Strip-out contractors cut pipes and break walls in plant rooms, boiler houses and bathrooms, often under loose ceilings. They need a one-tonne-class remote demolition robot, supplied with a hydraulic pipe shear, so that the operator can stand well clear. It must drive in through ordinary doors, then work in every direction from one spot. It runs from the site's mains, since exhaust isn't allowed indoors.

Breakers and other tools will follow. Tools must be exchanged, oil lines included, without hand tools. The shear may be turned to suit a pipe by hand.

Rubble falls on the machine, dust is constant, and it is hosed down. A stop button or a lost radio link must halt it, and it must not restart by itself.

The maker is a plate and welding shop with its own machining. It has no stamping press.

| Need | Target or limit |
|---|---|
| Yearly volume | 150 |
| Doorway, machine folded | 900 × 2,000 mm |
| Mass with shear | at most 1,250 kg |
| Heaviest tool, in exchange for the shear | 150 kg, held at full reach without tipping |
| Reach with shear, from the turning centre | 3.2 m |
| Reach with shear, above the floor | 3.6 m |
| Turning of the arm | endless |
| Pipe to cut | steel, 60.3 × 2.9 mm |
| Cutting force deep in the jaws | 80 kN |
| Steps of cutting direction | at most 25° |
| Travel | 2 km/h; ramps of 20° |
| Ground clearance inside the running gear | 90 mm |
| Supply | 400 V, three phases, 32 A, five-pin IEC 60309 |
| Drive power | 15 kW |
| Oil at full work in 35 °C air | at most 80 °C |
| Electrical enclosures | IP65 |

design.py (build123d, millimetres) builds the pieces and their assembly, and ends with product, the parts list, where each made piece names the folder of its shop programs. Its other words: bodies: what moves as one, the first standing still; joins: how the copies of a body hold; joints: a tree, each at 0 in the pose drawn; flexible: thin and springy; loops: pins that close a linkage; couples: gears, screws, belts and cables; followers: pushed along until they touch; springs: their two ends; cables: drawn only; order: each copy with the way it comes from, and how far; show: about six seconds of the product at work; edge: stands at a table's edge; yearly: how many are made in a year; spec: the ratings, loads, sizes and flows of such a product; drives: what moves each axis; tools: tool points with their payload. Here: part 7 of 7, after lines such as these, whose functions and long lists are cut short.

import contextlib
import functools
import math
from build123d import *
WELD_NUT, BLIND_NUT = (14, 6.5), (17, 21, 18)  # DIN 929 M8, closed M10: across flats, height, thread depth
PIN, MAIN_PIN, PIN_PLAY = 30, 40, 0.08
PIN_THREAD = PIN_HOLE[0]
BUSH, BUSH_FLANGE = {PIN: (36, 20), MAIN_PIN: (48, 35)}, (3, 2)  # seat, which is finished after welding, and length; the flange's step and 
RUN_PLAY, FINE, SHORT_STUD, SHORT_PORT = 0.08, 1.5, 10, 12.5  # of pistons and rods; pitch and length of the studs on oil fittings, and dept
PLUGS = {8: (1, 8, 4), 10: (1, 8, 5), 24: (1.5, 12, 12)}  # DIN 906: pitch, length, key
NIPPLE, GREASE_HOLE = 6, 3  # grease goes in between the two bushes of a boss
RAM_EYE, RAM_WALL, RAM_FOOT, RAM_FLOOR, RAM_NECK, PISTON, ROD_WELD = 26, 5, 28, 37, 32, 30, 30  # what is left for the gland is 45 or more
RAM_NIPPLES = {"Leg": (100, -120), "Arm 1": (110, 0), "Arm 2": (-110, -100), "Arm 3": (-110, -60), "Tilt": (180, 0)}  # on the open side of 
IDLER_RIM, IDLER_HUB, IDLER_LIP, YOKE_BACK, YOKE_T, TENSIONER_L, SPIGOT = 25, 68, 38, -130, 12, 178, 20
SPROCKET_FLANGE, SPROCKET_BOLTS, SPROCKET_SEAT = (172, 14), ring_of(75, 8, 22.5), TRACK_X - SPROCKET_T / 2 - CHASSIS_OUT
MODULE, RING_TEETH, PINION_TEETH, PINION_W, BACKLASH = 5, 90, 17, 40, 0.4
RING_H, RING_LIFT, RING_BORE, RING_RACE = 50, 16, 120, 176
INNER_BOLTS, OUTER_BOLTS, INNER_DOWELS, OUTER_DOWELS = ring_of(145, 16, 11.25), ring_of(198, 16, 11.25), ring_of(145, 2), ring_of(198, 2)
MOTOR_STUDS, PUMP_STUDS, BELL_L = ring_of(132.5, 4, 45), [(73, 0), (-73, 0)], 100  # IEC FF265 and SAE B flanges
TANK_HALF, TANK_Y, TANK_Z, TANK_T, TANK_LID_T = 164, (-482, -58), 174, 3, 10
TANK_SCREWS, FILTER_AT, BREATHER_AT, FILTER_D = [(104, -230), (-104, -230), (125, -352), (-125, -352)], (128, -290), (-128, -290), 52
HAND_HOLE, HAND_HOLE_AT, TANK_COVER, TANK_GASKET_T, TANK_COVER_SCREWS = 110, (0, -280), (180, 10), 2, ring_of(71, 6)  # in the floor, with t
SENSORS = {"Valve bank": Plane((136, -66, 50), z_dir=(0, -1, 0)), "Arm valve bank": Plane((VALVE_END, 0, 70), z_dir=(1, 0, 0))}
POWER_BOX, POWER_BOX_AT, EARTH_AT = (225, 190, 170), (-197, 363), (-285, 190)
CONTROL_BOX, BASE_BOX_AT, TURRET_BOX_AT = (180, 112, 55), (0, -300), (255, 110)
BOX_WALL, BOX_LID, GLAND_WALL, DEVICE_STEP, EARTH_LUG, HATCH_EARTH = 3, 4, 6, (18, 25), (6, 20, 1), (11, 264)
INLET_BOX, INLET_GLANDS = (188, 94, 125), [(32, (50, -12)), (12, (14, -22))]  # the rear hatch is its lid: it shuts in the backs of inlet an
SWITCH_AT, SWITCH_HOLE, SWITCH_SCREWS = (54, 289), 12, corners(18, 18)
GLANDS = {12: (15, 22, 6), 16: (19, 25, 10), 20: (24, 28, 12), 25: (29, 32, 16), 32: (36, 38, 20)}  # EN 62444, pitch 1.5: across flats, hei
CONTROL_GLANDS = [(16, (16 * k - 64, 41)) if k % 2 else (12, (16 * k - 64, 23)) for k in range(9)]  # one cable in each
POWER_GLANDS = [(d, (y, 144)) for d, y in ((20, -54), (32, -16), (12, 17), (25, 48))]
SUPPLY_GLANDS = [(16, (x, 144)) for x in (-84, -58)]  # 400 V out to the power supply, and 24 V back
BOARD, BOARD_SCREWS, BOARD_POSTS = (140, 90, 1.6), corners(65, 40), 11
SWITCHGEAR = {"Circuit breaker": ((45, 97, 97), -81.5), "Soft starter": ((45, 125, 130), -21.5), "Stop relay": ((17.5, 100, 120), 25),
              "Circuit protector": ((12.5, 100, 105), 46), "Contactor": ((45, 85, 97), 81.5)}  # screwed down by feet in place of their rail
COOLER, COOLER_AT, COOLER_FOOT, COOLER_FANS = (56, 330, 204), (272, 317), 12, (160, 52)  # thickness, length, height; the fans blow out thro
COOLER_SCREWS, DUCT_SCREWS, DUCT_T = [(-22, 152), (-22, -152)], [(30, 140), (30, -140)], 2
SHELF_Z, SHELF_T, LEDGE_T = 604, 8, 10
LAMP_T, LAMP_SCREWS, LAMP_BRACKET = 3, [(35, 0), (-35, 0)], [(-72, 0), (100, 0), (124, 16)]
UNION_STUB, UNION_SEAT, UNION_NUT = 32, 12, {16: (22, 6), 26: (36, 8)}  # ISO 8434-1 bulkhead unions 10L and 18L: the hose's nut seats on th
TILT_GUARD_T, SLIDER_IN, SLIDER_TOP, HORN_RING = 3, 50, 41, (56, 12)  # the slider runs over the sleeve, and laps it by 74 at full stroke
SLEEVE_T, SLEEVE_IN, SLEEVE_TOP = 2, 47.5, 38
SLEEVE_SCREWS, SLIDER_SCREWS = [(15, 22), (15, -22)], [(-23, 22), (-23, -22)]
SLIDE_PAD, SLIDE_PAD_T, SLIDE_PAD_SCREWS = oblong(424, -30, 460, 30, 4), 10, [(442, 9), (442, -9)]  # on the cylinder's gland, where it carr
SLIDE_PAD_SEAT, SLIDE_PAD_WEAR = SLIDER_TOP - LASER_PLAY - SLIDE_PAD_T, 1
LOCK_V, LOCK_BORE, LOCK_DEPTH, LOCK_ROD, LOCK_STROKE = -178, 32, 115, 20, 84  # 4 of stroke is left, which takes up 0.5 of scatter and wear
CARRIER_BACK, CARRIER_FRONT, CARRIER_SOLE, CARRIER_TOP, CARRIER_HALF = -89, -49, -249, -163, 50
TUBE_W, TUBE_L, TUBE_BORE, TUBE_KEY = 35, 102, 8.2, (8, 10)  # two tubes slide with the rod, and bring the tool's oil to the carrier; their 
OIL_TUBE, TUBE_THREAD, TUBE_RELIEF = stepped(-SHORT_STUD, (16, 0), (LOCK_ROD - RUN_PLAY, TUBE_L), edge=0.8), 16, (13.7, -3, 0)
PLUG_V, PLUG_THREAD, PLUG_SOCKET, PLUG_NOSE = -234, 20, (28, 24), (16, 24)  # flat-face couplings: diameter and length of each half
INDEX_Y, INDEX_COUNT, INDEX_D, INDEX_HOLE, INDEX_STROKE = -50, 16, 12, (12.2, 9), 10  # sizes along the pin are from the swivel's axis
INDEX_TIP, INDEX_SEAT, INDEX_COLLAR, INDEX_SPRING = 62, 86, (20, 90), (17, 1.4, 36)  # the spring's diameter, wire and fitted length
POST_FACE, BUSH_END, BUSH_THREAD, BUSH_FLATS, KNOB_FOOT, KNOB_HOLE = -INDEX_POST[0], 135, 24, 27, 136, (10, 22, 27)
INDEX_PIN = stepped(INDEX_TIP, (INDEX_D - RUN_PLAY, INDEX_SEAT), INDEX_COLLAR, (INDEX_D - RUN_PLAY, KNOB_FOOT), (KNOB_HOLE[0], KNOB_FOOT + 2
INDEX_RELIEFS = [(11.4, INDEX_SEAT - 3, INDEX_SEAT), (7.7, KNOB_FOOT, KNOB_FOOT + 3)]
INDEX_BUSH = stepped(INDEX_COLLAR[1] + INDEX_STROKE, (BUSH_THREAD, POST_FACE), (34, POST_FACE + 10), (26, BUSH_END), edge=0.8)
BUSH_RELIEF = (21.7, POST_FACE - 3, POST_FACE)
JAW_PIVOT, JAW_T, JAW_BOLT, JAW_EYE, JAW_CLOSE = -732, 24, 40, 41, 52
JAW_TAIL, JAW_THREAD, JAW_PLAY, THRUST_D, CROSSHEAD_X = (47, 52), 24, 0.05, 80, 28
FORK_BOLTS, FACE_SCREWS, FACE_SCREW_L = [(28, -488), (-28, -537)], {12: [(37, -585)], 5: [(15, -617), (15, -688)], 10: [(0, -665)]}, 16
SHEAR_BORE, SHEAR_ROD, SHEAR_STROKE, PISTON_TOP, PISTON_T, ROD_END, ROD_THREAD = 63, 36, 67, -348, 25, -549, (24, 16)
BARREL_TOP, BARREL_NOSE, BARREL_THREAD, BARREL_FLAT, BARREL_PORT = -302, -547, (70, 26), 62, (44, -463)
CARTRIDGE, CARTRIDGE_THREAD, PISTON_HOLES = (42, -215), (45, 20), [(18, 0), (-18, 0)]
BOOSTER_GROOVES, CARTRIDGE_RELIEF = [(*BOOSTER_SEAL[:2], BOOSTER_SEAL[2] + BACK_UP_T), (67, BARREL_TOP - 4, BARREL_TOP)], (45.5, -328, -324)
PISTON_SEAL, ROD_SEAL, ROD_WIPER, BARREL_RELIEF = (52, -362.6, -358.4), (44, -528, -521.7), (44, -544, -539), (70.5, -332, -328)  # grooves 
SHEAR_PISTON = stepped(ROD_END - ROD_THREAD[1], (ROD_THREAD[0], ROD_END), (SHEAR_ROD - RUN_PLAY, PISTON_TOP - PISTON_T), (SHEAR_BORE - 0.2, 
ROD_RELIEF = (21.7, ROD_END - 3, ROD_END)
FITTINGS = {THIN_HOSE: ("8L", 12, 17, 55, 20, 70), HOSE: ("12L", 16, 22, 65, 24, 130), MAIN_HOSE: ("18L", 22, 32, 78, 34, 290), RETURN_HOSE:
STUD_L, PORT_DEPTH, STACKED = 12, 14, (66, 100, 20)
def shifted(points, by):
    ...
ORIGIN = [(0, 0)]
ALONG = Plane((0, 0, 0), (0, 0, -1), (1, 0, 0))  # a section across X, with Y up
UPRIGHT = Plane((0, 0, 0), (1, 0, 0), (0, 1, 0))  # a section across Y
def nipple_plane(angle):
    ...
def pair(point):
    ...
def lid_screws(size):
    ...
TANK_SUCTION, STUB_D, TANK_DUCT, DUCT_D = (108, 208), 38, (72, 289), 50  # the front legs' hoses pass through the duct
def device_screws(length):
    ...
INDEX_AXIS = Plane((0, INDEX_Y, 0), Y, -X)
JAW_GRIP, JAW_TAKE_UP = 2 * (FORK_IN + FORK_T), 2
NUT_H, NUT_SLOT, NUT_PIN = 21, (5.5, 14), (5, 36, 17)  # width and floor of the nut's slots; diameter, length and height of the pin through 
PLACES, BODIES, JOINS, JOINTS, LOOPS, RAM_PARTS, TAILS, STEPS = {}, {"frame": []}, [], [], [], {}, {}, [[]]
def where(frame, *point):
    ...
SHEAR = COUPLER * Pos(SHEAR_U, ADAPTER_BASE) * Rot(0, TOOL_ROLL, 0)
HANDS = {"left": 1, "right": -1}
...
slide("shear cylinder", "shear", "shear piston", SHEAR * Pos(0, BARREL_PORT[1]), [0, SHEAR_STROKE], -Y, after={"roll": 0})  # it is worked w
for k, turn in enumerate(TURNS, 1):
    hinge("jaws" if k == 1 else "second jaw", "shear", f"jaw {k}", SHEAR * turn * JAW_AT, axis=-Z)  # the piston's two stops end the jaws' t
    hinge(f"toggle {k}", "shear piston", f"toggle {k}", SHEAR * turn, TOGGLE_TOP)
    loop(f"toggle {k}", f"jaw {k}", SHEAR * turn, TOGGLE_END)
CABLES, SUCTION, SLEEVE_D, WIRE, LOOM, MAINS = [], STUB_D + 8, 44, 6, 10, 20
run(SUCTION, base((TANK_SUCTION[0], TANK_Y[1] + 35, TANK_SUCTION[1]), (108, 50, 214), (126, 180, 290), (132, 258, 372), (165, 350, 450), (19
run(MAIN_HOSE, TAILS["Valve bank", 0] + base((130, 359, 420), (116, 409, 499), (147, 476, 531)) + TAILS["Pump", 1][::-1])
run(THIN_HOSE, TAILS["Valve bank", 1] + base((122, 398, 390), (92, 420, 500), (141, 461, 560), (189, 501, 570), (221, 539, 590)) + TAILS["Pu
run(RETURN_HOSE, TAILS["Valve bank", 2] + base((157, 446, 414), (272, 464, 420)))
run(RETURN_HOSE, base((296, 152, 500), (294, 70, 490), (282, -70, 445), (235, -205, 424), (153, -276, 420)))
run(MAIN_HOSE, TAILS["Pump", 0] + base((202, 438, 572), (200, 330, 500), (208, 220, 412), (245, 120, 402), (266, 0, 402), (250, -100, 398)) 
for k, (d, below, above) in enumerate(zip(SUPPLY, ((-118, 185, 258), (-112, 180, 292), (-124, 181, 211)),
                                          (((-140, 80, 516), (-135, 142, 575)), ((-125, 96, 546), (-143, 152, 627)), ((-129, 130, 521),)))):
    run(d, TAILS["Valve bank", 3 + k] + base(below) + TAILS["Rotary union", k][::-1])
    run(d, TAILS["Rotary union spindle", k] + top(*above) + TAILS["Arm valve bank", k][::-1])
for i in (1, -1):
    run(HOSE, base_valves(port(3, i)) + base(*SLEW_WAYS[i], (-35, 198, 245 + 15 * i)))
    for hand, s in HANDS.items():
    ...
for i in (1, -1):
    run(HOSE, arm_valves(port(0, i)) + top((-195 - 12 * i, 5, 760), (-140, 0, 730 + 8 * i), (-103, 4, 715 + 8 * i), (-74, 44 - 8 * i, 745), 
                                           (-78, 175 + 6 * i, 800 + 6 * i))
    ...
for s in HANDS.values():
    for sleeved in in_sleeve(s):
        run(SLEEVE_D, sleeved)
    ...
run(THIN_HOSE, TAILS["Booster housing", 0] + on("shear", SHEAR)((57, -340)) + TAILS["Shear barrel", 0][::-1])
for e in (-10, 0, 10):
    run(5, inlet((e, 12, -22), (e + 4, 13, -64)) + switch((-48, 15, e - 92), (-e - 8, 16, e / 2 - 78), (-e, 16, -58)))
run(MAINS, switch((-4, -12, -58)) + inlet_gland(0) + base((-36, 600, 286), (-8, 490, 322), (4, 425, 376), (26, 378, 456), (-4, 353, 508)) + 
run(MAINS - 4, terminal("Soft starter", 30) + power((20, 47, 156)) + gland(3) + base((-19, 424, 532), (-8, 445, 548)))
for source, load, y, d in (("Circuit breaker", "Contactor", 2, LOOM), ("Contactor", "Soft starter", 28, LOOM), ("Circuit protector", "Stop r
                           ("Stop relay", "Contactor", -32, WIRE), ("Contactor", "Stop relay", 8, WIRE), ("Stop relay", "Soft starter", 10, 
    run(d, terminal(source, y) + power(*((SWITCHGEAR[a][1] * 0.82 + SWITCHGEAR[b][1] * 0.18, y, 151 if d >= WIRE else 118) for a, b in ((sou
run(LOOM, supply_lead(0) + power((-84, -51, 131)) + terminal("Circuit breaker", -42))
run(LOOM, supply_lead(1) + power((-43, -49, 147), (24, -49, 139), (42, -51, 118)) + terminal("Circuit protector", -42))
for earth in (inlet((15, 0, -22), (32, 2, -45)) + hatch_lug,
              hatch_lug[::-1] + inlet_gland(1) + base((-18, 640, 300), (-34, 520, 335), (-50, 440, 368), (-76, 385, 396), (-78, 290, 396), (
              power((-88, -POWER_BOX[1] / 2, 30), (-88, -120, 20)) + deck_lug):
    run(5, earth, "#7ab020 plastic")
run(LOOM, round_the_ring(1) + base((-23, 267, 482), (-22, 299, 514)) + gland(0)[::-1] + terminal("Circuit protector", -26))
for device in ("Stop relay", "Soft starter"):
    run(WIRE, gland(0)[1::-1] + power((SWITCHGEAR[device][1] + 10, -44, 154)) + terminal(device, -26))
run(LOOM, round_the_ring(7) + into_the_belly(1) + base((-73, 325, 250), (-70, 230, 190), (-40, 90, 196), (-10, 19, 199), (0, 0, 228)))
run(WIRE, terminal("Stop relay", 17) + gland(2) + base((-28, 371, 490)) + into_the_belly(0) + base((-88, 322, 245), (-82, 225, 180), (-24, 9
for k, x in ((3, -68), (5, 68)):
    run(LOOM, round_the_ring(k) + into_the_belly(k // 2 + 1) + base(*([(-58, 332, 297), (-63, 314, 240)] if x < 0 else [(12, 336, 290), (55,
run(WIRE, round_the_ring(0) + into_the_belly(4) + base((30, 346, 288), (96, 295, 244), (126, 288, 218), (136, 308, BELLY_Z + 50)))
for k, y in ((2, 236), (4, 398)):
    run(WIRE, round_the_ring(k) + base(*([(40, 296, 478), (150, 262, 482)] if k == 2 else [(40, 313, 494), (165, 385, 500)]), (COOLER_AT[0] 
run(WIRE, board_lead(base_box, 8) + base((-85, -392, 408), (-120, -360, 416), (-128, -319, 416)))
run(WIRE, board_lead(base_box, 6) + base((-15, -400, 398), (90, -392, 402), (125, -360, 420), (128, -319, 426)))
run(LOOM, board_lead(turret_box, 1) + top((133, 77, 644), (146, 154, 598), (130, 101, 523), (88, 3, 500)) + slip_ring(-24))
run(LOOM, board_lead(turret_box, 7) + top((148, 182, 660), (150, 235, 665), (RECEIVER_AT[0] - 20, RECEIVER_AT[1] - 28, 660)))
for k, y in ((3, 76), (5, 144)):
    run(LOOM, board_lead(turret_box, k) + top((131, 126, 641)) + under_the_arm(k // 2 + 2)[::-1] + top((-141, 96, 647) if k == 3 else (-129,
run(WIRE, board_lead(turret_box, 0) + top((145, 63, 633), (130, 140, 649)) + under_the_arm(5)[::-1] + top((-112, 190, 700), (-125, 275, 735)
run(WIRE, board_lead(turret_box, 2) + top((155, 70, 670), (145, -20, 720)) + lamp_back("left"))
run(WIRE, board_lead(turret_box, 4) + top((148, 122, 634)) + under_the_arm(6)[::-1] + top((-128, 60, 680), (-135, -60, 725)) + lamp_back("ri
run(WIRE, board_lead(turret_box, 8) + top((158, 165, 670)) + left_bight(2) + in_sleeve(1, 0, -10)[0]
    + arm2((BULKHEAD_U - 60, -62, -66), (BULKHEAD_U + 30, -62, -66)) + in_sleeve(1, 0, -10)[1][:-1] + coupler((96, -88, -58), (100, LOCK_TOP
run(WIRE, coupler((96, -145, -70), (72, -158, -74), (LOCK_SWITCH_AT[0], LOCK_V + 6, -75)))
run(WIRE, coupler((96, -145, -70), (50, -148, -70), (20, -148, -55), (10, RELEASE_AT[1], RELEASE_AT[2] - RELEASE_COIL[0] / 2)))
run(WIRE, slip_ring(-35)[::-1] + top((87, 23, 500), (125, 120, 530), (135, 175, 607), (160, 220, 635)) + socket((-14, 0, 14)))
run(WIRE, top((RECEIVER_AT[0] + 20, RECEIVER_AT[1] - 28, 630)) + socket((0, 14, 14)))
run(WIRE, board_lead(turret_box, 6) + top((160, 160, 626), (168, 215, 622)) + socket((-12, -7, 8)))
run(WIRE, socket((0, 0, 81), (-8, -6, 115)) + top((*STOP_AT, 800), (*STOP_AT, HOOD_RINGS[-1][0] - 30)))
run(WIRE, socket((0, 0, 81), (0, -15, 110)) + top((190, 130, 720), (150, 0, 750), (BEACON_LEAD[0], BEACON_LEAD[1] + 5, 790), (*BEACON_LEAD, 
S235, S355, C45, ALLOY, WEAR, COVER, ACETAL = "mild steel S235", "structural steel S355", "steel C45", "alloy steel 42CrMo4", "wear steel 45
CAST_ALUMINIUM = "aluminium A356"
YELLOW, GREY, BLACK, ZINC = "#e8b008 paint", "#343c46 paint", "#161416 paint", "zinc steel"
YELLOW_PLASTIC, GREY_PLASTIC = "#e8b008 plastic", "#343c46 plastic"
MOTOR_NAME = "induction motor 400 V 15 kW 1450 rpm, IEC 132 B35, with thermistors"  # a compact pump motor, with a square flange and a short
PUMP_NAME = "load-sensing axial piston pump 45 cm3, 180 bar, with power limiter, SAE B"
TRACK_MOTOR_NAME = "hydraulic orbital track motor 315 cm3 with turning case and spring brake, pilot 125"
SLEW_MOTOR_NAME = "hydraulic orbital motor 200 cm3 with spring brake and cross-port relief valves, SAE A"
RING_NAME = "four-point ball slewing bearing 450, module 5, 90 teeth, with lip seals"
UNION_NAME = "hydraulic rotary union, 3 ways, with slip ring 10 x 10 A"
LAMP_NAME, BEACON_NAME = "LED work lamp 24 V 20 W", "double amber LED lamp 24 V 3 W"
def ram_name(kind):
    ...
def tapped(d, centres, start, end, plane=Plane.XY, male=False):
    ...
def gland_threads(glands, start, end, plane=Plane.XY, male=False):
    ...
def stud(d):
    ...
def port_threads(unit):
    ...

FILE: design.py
def nipple_thread(kind, end):
    return tapped(NIPPLE, ORIGIN, RAM_EYE, BUSH[PIN][0] / 2, nipple_plane(RAM_NIPPLES[kind][end]))


def bought(name, finish, grams, threads=()):
    material = "rubber" if "rubber" in finish else "PC" if "plastic" in finish else "aluminium" if finish == "aluminium" else "steel"
    return {"bought": name, "finish": finish, "material": material, "grams": grams, "threads": list(threads)}


def drive(joint, by, rated, peak, speed, **more):
    return {"joint": joint, "by": by, "rated": rated, "peak": peak, "speed": speed, "brake": True, **more}


MADE = {
    (S355, GREY): ["Deck", "Chassis side", "Bulkhead", "Belly plate", "Bracket back", "Bracket face", "Bracket sill", "Bracket ring", "Leg boss", "Guide foot",
        "Cable guide", "Frame stub", "Track frame side", "Track frame roof", "Tensioner seat", "Yoke back", "Yoke cheek", "Turntable", "Tower cheek", "Ledge",
        "Cover stay", "Shelf left", "Shelf right", "Skid plate", "Skid bar", "Belly hatch", "Track frame inner side", "Tower wall", "Track frame tie"],
    (S235, GREY): ["Bracket roof", "Front hatch", "Rear hatch", "Tank shell", "Tank front", "Tank back", "Tank duct", "Suction stub", "Dip tube", "Tank lid", "Slot wall",
        "Lamp bracket left", "Lamp bracket right", "Hood tab", "Cooler duct", "Glass boss", "Tank cover", "Gear guard"],
    (S355, BLACK): ["Idler", "Idler hub", "Visor left", "Visor right", "Adapter base", "Adapter side", "Adapter lip", "Adapter bar",
        "Adapter collar"],
    (C45, BLACK): ["Roller"],
    (WEAR, BLACK): ["Sprocket"],
    (S355, YELLOW): ["Leg half A", "Leg half B", "Toe plate", "Foot plate", "Leg doubler", "Toe ring", "Arm 1 side", "Arm 1 front web", "Arm 1 back web",
        "Arm 2 side", "Arm 2 top web", "Arm 2 bottom web", "Arm 3 side", "Arm 3 top web", "Arm 3 bottom web", "Main boss", "Narrow boss", "Wide boss", "Elbow ring",
        "Horn ring", "Arm hoop", "Rear elbow hoop", "Front elbow hoop", "Upper rocker hoop", "Lower rocker hoop",
        "Rocker", "Rocker ring", "Link tube", "Coupler side", "Coupler deck", "Coupler jaw", "Coupler ring",
        "Fold stop", "Horn bridge", "Lug ring", "Shoulder ring", "Coupler brow", "Coupler rail left", "Coupler rail right"],
    ("rubber NR", "black rubber"): ["Foot pad"],
    (S235, "blackened steel"): ["Pad backing"],
    (ACETAL, "black plastic"): ["Slide pad", "Index knob"],
    (S235, YELLOW): ["Leg guard", "Guard lug", "Guard pad", "Head cover left", "Head cover right", "Head lid"],
    (CAST_ALUMINIUM, YELLOW): ["Shear cover"],
    (ALLOY, "chrome"): ["Shear piston", "Lock piston", "Oil tube", "Swivel shaft"],
    (C45, "blackened steel"): ["Lock block", "Coupling carrier", "Coupling block", "Swivel housing", "Index post", "Index bush"],
    ("spring steel", "steel"): ["Index spring"],
    (ALLOY, "blackened steel"): ["Slew pinion", "Toggle", "Inner toggle", "Jaw", "Lock wedge", "Crosshead", "Index pin", "Booster housing", "Shear barrel"],
    (COVER, GREY_PLASTIC): ["Skirt front", "Skirt rear"],
    (COVER, YELLOW_PLASTIC): ["Nose cover", "Rear cover left", "Rear cover right", "Hood left", "Hood right"],
    (S235, ZINC): ["Cover strap", "Motor rail"],
    ("FR4", "green plastic"): ["Valve driver board"],
    (S235, BLACK): ["Hose guard", "Hose plate left", "Hose plate right", "Tilt guard sleeve", "Tilt guard slider"],
    (S355, ZINC): ["Wedge keeper", "Head plate", "Idler spacer", "Swivel retainer"],
    (C45, "steel"): ["Transfer tube"],
    ("aluminium 6061-T6", "aluminium"): ["Head flange"],
    (ALLOY, ZINC): ["Fork plate"],
    ("phosphor bronze", "bronze"): ["Thrust washer", "Bush 30", "Bush 40", "Lock gland", "Swivel washer"],
    (ALLOY, "steel"): ["Pin 30x72", "Pin 30x94", "Pin 30x112", "Pin 30x118", "Pin 30x120", "Pin 30x128", "Pin 30x132", "Pin 30x140", "Pin 30x148", "Pin 30x200", "Pin 40x128",
        "Pin 40x160", "Toggle pin"],
    (C45, "chrome"): ["Pin cap large", "Pin cap medium", "Pin cap small", "Pin cap flush"],
}
SCREWED = {  # threads between made pieces
    "Oil tube": gland_threads([(TUBE_THREAD, (0, 0))], -SHORT_STUD, TUBE_RELIEF[1], male=True),
    "Coupling carrier": gland_threads([(TUBE_THREAD, centre) for centre in pair((TUBE_W, LOCK_V))], CARRIER_FRONT, CARRIER_FRONT - SHORT_PORT, ALONG),
    "Index post": tapped(BUSH_THREAD, ORIGIN, POST_FACE, POST_FACE - PORT_DEPTH, INDEX_AXIS),
    "Index bush": tapped(BUSH_THREAD, ORIGIN, INDEX_BUSH[0][1], BUSH_RELIEF[1], male=True),
    "Index pin": tapped(KNOB_HOLE[0], ORIGIN, INDEX_PIN[-1][1], INDEX_RELIEFS[1][2], male=True),
    "Index knob": tapped(KNOB_HOLE[0], ORIGIN, KNOB_FOOT, KNOB_FOOT + KNOB_HOLE[1]),
    "Booster housing": tapped(BARREL_THREAD[0], ORIGIN, BARREL_TOP - BARREL_THREAD[1], BOOSTER_GROOVES[1][1], male=True),
    "Shear barrel": tapped(BARREL_THREAD[0], ORIGIN, BARREL_TOP, BARREL_RELIEF[2]),
    "Shear piston": tapped(ROD_THREAD[0], ORIGIN, SHEAR_PISTON[0][1], ROD_RELIEF[1], male=True),
    "Crosshead": tapped(ROD_THREAD[0], ORIGIN, ROD_END, ROD_END - ROD_THREAD[1] - 3, UPRIGHT),
}

product = {
    "name": "Remote demolition robot with pipe shear",
    "yearly": 150,
    "pieces": {
        **{name: {"folder": name.lower().replace(" ", "_"), "material": material, "finish": finish, **({"threads": SCREWED[name]} if name in SCREWED else {})}
           for (material, finish), names in MADE.items() for name in names},

        **{name: {"bought": f"{standard} {name.split()[-1]}", "finish": "blackened steel" if standard == "ISO7380" or name == "Cap screw M12x55" else ZINC}
           for kind, standard in (("Bolt M", "ISO4017"), ("Cap screw M", "ISO4762"), ("Button screw M", "ISO7380"), ("Sunk screw M", "ISO10642"), ("Dowel ", "ISO2338"))
           for name in PLACES if name.startswith(kind)},
        "Leg cylinder barrel": bought(ram_name("Leg"), BLACK, 4600, nipple_thread("Leg", 0)),
        "Leg cylinder rod": bought(ram_name("Leg"), "chrome", 2100),
        "Leg cylinder eye": bought(ram_name("Leg"), BLACK, 800, nipple_thread("Leg", 1)),
        "Arm 1 cylinder barrel": bought(ram_name("Arm 1"), BLACK, 7800, nipple_thread("Arm 1", 0)),
        "Arm 1 cylinder rod": bought(ram_name("Arm 1"), "chrome", 5800),
        "Arm 1 cylinder eye": bought(ram_name("Arm 1"), BLACK, 620, nipple_thread("Arm 1", 1)),
        "Arm 2 cylinder barrel": bought(ram_name("Arm 2"), BLACK, 6600, nipple_thread("Arm 2", 0)),
        "Arm 2 cylinder rod": bought(ram_name("Arm 2"), "chrome", 5400),
        "Arm 2 cylinder eye": bought(ram_name("Arm 2"), BLACK, 800, nipple_thread("Arm 2", 1)),
        "Arm 3 cylinder barrel": bought(ram_name("Arm 3"), BLACK, 6500, nipple_thread("Arm 3", 0)),
        "Arm 3 cylinder rod": bought(ram_name("Arm 3"), "chrome", 4100),
        "Arm 3 cylinder eye": bought(ram_name("Arm 3"), BLACK, 600, nipple_thread("Arm 3", 1)),
        "Tilt cylinder barrel": bought(ram_name("Tilt"), BLACK, 5800, nipple_thread("Tilt", 0) + tapped(8, SLEEVE_SCREWS, SLEEVE_TOP, SLEEVE_TOP - 16, UPRIGHT)
                                       + tapped(5, SLIDE_PAD_SCREWS, SLIDE_PAD_SEAT, SLIDE_PAD_SEAT - 10, UPRIGHT)),
        "Tilt cylinder rod": bought(ram_name("Tilt"), "chrome", 3900),
        "Tilt cylinder eye": bought(ram_name("Tilt"), BLACK, 1170, nipple_thread("Tilt", 1) + tapped(8, SLIDER_SCREWS, SLIDER_TOP, SLIDER_TOP - 16, UPRIGHT)),
        "Rubber track": bought("rubber track belt 180 x 72 x 35, steel corded", "black rubber", 24000),
        "Track motor": bought(TRACK_MOTOR_NAME, BLACK, 8000),
        "Track motor case": bought(TRACK_MOTOR_NAME, BLACK, 10000, tapped(10, SPROCKET_BOLTS, SPROCKET_SEAT, SPROCKET_SEAT - SPROCKET_FLANGE[1])),
        "Track tensioner": bought("grease cylinder for track tension", BLACK, 2600, tapped(16, ORIGIN, TENSIONER_L, TENSIONER_L - 24)),
        "Slew motor": bought(SLEW_MOTOR_NAME, BLACK, 10000),
        "Slew motor shaft": bought(SLEW_MOTOR_NAME, "steel", 1000, tapped(10, ORIGIN, SLEW_NOSE + PINION_W - 1, SLEW_NOSE + PINION_W - 32)),
        "Slew ring inner race": bought(RING_NAME, "steel", 19000),
        "Slew ring geared race": bought(RING_NAME, "steel", 22000, tapped(12, OUTER_BOLTS, RING_LIFT + RING_H, RING_LIFT + RING_H - 26)),
        "Rotary union": bought(UNION_NAME, BLACK, 7500, port_threads("Rotary union")),
        "Rotary union spindle": bought(UNION_NAME, "steel", 6000, port_threads("Rotary union spindle")),
        "Motor": bought(MOTOR_NAME, "#35507a paint", 68000, tapped(12, MOTOR_STUDS, 0, -14, ALONG)),
        "Motor rotor": bought(MOTOR_NAME, "steel", 24000),
        "Coupling": bought("jaw coupling with elastomer spider, bores 38 and 22.2, keyed", "steel", 2000),
        "Bell housing": bought("bell housing IEC FF265 to SAE B", "aluminium", 4500, tapped(12, PUMP_STUDS, BELL_L, BELL_L - 20)),
        "Pump": bought(PUMP_NAME, BLACK, 16000, port_threads("Pump")),
        "Pump rotating group": bought(PUMP_NAME, "steel", 2500),
        "Return filter": bought("tank-top return filter, 10 micron, with clogging switch", "aluminium", 1200),
        "Filler breather": bought("filler breather with oil level and temperature switch", "aluminium", 600),
        **{name: bought(f"load-sensing proportional valve bank, 7 sections, coils 24 V 0.6 A{more}", BLACK, grams, tapped(12, ORIGIN, 0, -12, SENSORS[name]) + port_threads(name))
           for name, more, grams in (("Valve bank", ", with carry-over ports", 23000), ("Arm valve bank", "", 21000))},
        "Pressure sensor": bought("pressure sensor 250 bar", "steel", 80, tapped(12, ORIGIN, 0, -10, male=True)),
        "Oil cooler": bought("oil cooler 0.15 kW/K with two fans 24 V 60 W", BLACK, 8500, tapped(6, DUCT_SCREWS, COOLER[2], COOLER[2] - 12)),
        "Power box": bought("die-cast enclosure 225 x 190 x 170, IP66, with earth stud", "aluminium", 2050, tapped(4, lid_screws(POWER_BOX), POWER_BOX[2], POWER_BOX[2] - 12)
                            + tapped(4, [p for size, x in SWITCHGEAR.values() for p in shifted(device_screws(size[1]), (x, 0))], BOARD_POSTS, 2)
                            + gland_threads(POWER_GLANDS, POWER_BOX[0] / 2, POWER_BOX[0] / 2 - GLAND_WALL, Plane.YZ)
                            + gland_threads(SUPPLY_GLANDS, POWER_BOX[1] / 2, POWER_BOX[1] / 2 - GLAND_WALL, Plane.XZ)),
        "Power box lid": bought("enclosure lid 225 x 190 with gasket", "aluminium", 440),
        "Control box": bought("die-cast enclosure 180 x 112 x 55, IP66", "aluminium", 480, tapped(4, lid_screws(CONTROL_BOX), CONTROL_BOX[2], CONTROL_BOX[2] - 12) + tapped(3, BOARD_SCREWS, BOARD_POSTS, BOX_WALL)
                              + gland_threads(CONTROL_GLANDS, -CONTROL_BOX[1] / 2, GLAND_WALL - CONTROL_BOX[1] / 2, Plane.XZ)),
        "Control box lid": bought("enclosure lid 180 x 112 with gasket", "aluminium", 220),
        **{f"Gland M{d}": bought(f"cable gland M{d}x1.5 with strain relief, IP68", "black plastic", round(d * d / 25), gland_threads([(d, (0, 0))], 0, -8, male=True)) for d in GLANDS},
        "Circuit breaker": bought("motor circuit breaker 400 V 32 A, three poles, temperature-compensated to 60 C", "grey plastic", 380),
        "Soft starter": bought("soft starter 400 V 38 A with bypass, thermistor input and phase-sequence relay", "grey plastic", 900),
        "Contactor": bought("contactor 400 V 38 A, coil 24 V", "grey plastic", 550),
        "Stop relay": bought("two-channel safety relay 24 V with monitored reset, three contacts 8 A", "grey plastic", 200),
        "Power supply": bought("potted power supply 400 V to 24 V 20 A, IP67, with fuse and current limit", "aluminium", 2200),
        "Circuit protector": bought("electronic fuse module 24 V, three ways of 8 A, 5 A and 1 A", "grey plastic", 110),
        "Mains inlet": bought("panel inlet plug IEC 60309, 400 V 32 A, five pins, IP67, with flange gasket", "red plastic", 220),
        "Inlet box": bought("die-cast flush-mounting enclosure 188 x 94 x 125, IP66", "aluminium", 820, tapped(4, lid_screws(INLET_BOX), INLET_BOX[2], INLET_BOX[2] - 12)
                            + gland_threads(INLET_GLANDS, 0, GLAND_WALL)),
        "Inlet box gasket": bought("endless enclosure gasket 2 x 2, NBR", "black rubber", 3),
        "Main switch": bought("main switch 400 V 40 A, three poles", "grey plastic", 190, tapped(4, SWITCH_SCREWS, 0, -10)),
        "Main switch handle": bought("padlockable handle for a main switch, IP66, with gasket", "red plastic", 50),
        "Radio receiver": bought("radio remote receiver 24 V 3 W, CAN, with antenna and sealed cable entries, IP66", "black plastic", 600),
        "Hood socket": bought("keyed round socket on a stud, seven poles, IP67", "black plastic", 30, tapped(8, ORIGIN, 0, -SHELF_T, male=True) + tapped(20, ORIGIN, 26, 38, male=True)),
        "Hood plug": bought("keyed round plug, seven poles, IP67", "black plastic", 25, tapped(20, ORIGIN, 0, 12)),
        "Stop button": bought("emergency stop button, two break contacts 24 V, with gasket and potted cable tail, IP66 in front and behind", "red plastic", 60, tapped(22, ORIGIN, 0, -30, male=True)),
        "Work lamp": bought(LAMP_NAME, BLACK, 550, tapped(6, LAMP_SCREWS, 0, 12)),
        "Work lamp lens": bought(LAMP_NAME, "white plastic", 40),
        "Amber lamp": bought(BEACON_NAME, "black plastic", 140, tapped(8, ORIGIN, 0, -14, male=True)),
        "Amber lamp lens": bought(BEACON_NAME, "#ff8a10 plastic", 20),
        **{f"Hose union M{d}": bought(f"bulkhead union M{d}x1.5 with crimped hose tail", ZINC, round(0.48 * d * d), gland_threads([(d, (0, 0))], 0, -UNION_STUB, male=True)) for d in UNION_NUT},
        **{f"Union nut M{d}": bought(f"bulkhead lock nut M{d}x1.5", ZINC, round(0.05 * d * d), gland_threads([(d, (0, 0))], 0, height)) for d, (_, height) in UNION_NUT.items()},
        **{f"Hose end M{d}": bought(f"crimped hose end with nut M{d}x1.5", ZINC, round(0.29 * d * d), gland_threads([(d, (0, 0))], 0, UNION_SEAT)) for d in UNION_NUT},
        **{f"Hose {form} {size}": bought(f"stud coupling M{thread}x1.5 with {swivel}crimped hose end {size}, ISO 8434-1", ZINC, round(share * grams), gland_threads([(thread, (0, 0))], 0, -STUD_L, male=True))
           for size, thread, *_, grams in FITTINGS.values() for form, swivel, share in (("end", "", 1), ("elbow", "swivel elbow and ", 1.4)) if f"Hose {form} {size}" in PLACES},
        **{f"Hose nipple M{d}": bought(f"crimped hose nipple with stud M{d}x1.5", "blackened steel", round(0.27 * d * d), stud(d)) for d in (12, 16)},
        **{f"Plug M{d}": bought(f"taper socket plug M{d}x{pitch}, DIN 906", ZINC, round(0.005 * d * d * length), [{**tapped(d, ORIGIN, 0, -length, male=True)[0], "pitch": pitch}])
           for d, (pitch, length, _) in PLUGS.items()},
        "Release valve": bought("screw-in 2/2 solenoid poppet valve M16x1.5, normally closed, coil 24 V 0.6 A", BLACK, 220, stud(16)),
        "Lock switch": bought("pressure-proof inductive switch M12x1.5, 24 V", "steel", 30, stud(12)),
        "Coupling socket": bought("screw-in flat-face oil coupling DN8, floating socket, M20x1.5", ZINC, 90, stud(PLUG_THREAD)),
        "Coupling nipple": bought("screw-in flat-face oil coupling DN8, nipple, M20x1.5", ZINC, 65, stud(PLUG_THREAD)),
        "Bore circlip": {**bought("retaining clip for a bore, circlip 38 x 1.5, DIN 472", "blackened steel", 4), "material": "spring steel", "flexible": True},
        "Intensifier": bought("hydraulic pressure intensifier cartridge 4:1, M45x1.5, with bypass and pilot-operated check valve", "steel", 1200,
                              tapped(CARTRIDGE_THREAD[0], ORIGIN, PISTON_TOP + CARTRIDGE_THREAD[1], PISTON_TOP + 1, male=True)),
        "Back-up ring": bought("back-up ring 59 x 63 x 1.4, uncut, polyester elastomer 72 Shore D, 800 bar", "black rubber", 0.6),
        "Piston seal": bought("piston seal 63 x 52 x 4.2, glass-filled polyamide on an NBR ring, 800 bar, ISO 7425-1", "black rubber", 5),
        "Rod seal": bought("rod lip seal 36 x 44 x 6, polyurethane, ISO 5597", "black rubber", 3),
        "Rod wiper": bought("rod wiper 36 x 44 x 5, NBR, ISO 6195", "black rubber", 3),
        "Edge trim": bought("rubber edge trim for 3 mm sheet, 450 long", "black rubber", 20),
        "Grommet": bought("cable grommet 6 x 11", "black rubber", 1),
        "Cone sleeve 30x11": bought("slit cone clamping sleeve 30 x 11 for an expanding pin", ZINC, 12),
        "Cone sleeve 30x16": bought("slit cone clamping sleeve 30 x 16 for an expanding pin", ZINC, 23),
        "Cone sleeve 40x11": bought("slit cone clamping sleeve 40 x 11 for an expanding pin", ZINC, 17),
        "Jaw bolt": bought("hardened and ground shoulder bolt 40 x 94 with grease way, thread M24x1.5 and cross hole", ZINC, 1160, tapped(JAW_THREAD, ORIGIN, JAW_TAKE_UP - JAW_GRIP, -JAW_GRIP - NUT_H - 2, male=True)
                           + tapped(NIPPLE, ORIGIN, 12, 4)),
        "Castle nut": bought("castle nut M24x1.5 with captive washer", ZINC, 150, tapped(JAW_THREAD, ORIGIN, 0, NUT_SLOT[1])),
        "Spring pin 5x36": bought("spring pin 5 x 36, ISO 8752", "blackened steel", 3.5),
        "Circlip": {**bought("retaining clip for a shaft, circlip 30 x 1.5, DIN 471", "blackened steel", 4), "material": "spring steel", "flexible": True},
        "Slotted screw M10x16": bought("slotted screw with large head M10x16, DIN 921", ZINC, 34, tapped(10, ORIGIN, 0, -FACE_SCREW_L, male=True)),
        "Flat screw M12x16": bought("socket screw with ultra-low head M12x16", ZINC, 19, tapped(12, ORIGIN, 0, -FACE_SCREW_L, male=True)),
        "Lock nut M5": {"bought": "ISO7040 M5"},
        "Lock nut M6": {"bought": "ISO7040 M6"},
        "Lock nut M8": {"bought": "ISO7040 M8"},
        "Lock nut M10": {"bought": "ISO7040 M10"},
        "Lock nut M12": {"bought": "ISO7040 M12"},
        "Weld nut": bought("weld nut M8, DIN 929", "steel", 6, tapped(8, ORIGIN, 0, WELD_NUT[1])),
        "Blind weld nut": bought("closed weld nut M10", "steel", 28, tapped(10, ORIGIN, 0, BLIND_NUT[2])),
        "Tank seal": bought("O-ring 47 x 3, NBR", "black rubber", 1),
        **{name: {"bought": f"ORING {name.split()[-1]}"} for name in PLACES if name.startswith("O-ring")},
        "Sight glass": bought("oil sight glass M20x1.5 with seal", "aluminium", 14, tapped(20, ORIGIN, 0, -9, male=True)),
        "Drain plug": bought("taper socket plug M20x1.5, DIN 906", ZINC, 20, tapped(20, ORIGIN, 0, TANK_COVER[1], male=True)),
        "Tank gasket": bought("flat gasket 180 x 110 x 2, oil-proof fibre", "green plastic", 50),
        "Wheel seal": bought("shaft seal 30 x 42 x 7 with dust lip, NBR, DIN 3760 AS", "black rubber", 9),
        "Wheel thrust washer": bought("thrust washer 30 x 50 x 2, bronze with PTFE", "bronze", 20),
        "Grease bolt M16x30": bought("hexagon bolt M16x30 with grease way and flush nipple, DIN 3405", ZINC, 80, tapped(PIN_THREAD, ORIGIN, 0, -30, male=True)),
        "Earth lug": bought("ring terminal M6 for the earth wire, 6 mm2", ZINC, 1.6),
        "Washer M8": {"bought": "ISO7089 M8"},
        "Washer M12": {"bought": "ISO7089 M12"},
        "Grease nipple": bought("grease nipple M6, DIN 71412", ZINC, 3, tapped(NIPPLE, ORIGIN, 0, -5, male=True)),
        "Angle nipple": bought("angled grease nipple M6, DIN 71412 C", ZINC, 8, tapped(NIPPLE, ORIGIN, 0, -5, male=True)),
        "Stop button nut": bought("panel nut M22x1.5", "black plastic", 3, tapped(22, ORIGIN, 0, 8)),
    },
    "bodies": BODIES,
    "joins": JOINS,
    "joints": JOINTS,
    "loops": LOOPS,
    "springs": [{"copy": "Index spring-1", "from": ["shear", where(INDEX, 0, 0, INDEX_COLLAR[1] + INDEX_SPRING[2])], "to": ["index pin", where(INDEX, 0, 0, INDEX_COLLAR[1])]}],
    "couples": [
        {"follows": "slew pinion", "drive": "slew", "ratio": -RING_TEETH / PINION_TEETH, "between": ["Slew pinion-1", "Slew ring geared race-1"]},
        *({"follows": f"{hand} idler", "drive": f"{hand} track", "between": [f"Idler-{k}", f"Sprocket-{k}"], "belt": f"Rubber track-{k}"} for k, hand in enumerate(HANDS, 1)),
    ],
    "followers": [{"joint": name + " guard", "between": [f"Leg guard-{k}", f"Leg half A-{k}"], "toward": -1} for k, name in enumerate(OUTRIGGERS, 1)],
    # Cylinders at 180 bar and mid-stroke: rated is their pull, peak their push.
    # The lock's section is limited to 60 bar to drive the wedge in (rated), and to 120 bar to draw it (peak).
    # The tilt cylinder's piston side is limited to 120 bar: 34 kN either way, 5000 N m at mid-stroke and 2050 at the end of its range.
    # Only the track and slew motors have brakes; the others hold by trapped oil
    "drives": [
        drive("slew", ["Slew motor-1", "Slew motor shaft-1"], 1800, 2400, 36),
        drive("arm 1", RAM_PARTS["arm 1"], 10000, 15000, 25),
        drive("arm 2", RAM_PARTS["arm 2"], 10000, 16500, 25, **{"with": "arm 1"}),
        drive("arm 3", RAM_PARTS["arm 3"], 8000, 12000, 35),
        drive("tilt", RAM_PARTS["tilt"], 3200, 5000, 50),
        drive("shear cylinder", ["Shear barrel-1", "Shear piston-1"], 56000, 224000, 17),
        drive("coupler lock", ["Lock block-1", "Lock piston-1"], 4800, 5800, 60),
        *(drive(name, RAM_PARTS[name], 4000, 5400, 25) for name in OUTRIGGERS),
        *(drive(f"{hand} track", [f"Track motor-{k}", f"Track motor case-{k}"], 550, 750, 345) for k, hand in enumerate(HANDS, 1)),
    ],
    "tools": [{"on": "Fork plate-1", "at": where(SHEAR, 0, JAW_PIVOT - 70), "payload_kg": 150}],

    # 400 V 32 A, three phases: plug and main switch in the sealed inlet box, mains cable, circuit breaker, contactor, soft starter,
    # motor cable with earth and thermistor cores, motor (29 A).
    # 24 V 20 A from the power supply, which stands outside the power box, goes only to the circuit protector. Its three ways are:
    # 8 A to the base board and, through a 10 A way of the slip ring with the CAN bus, the turret board; 7.2 A for logic, fans and lamps;
    # 5 A to the stop relay's 8 A contact, and on to the coils of both boards; six sections and the release valve work at once at most: 4.2 A;
    # 1 A to the stop relay, its loop and the contactor's coil.
    # On each board the coils hang on a fuse, a high-side switch and a high-side current monitor. The switch opens when the monitor reads more than
    # the low-side shunts together, as it does when a coil's return chafes through to the frame.
    # Base board: 14 coils of 0.6 A (tracks, legs, slew) by two looms, two fans of 2.5 A, pressure sensor, filter switch, oil level and temperature switch,
    # and the reset and run outputs to the power box: the motor starts only by the console's start key, and stops when the oil is low or hot.
    # Turret board: 14 coils (arms, tilt, tool, lock, one spare section), work lamps and amber lamp 1.8 A,
    # pressure sensor, radio receiver, lock switch and the lock's release valve: the wedge moves only if this valve and the lock's section are both worked.
    # The stop button or a lost radio link opens the two-channel stop loop. The stop relay then drops the contactor, the soft starter's enable and the
    # coils' supply, and can be reset only once the contactor's mirror contact has closed.
    # The brakes are springs that oil pressure lifts; the cylinders hold by their load-holding valves. The joints have no encoders.
    "cables": CABLES,
    "order": STEPS[0],
    "show": [
        {"move": {"arm 1": -3, "arm 2": -1.2, "roll": 0}, "seconds": 0.5},
        {"move": {"shear cylinder": SHEAR_STROKE, "roll": 0}, "seconds": 1},
        {"move": {"arm 1": 47, "arm 2": -11, "arm 3": -45, "tilt": 85, "slew": -25, "roll": 0}, "seconds": 1.7},
        {"move": {"slew": -90, "shear cylinder": 0, "roll": 0}, "seconds": 1.3},
        {"move": {"arm 1": 0, "arm 2": 0, "arm 3": 0, "tilt": 0, "slew": 0, "roll": 0, "index pin": INDEX_STROKE}, "seconds": 1.7},
        {"move": {"roll": 90}, "seconds": 0.8},
        {"move": {"roll": 90, "index pin": 0}, "seconds": 0.3},
    ],
    "edge": [0, -1, 800],
    "spec": {
        "grams": 1070000,
        "volts": 400, "watts": 15000,
        "work": [{"drive": "shear cylinder", "by": "fluid", "out": "jaws", "travel": JAW_CLOSE, "newtons": 6000000, "rated": 224000}],
        # from the return filter through the tank to the suction stub; beyond these the oil runs in hoses, bought units and drilled ways
        "flows": [{"of": "oil", "bar": 0, "in": [*FILTER_AT, TANK_Z + 16], "out": [TANK_SUCTION[0], TANK_Y[1] + 30, TANK_SUCTION[1]], "bore": 30}],
    },
}
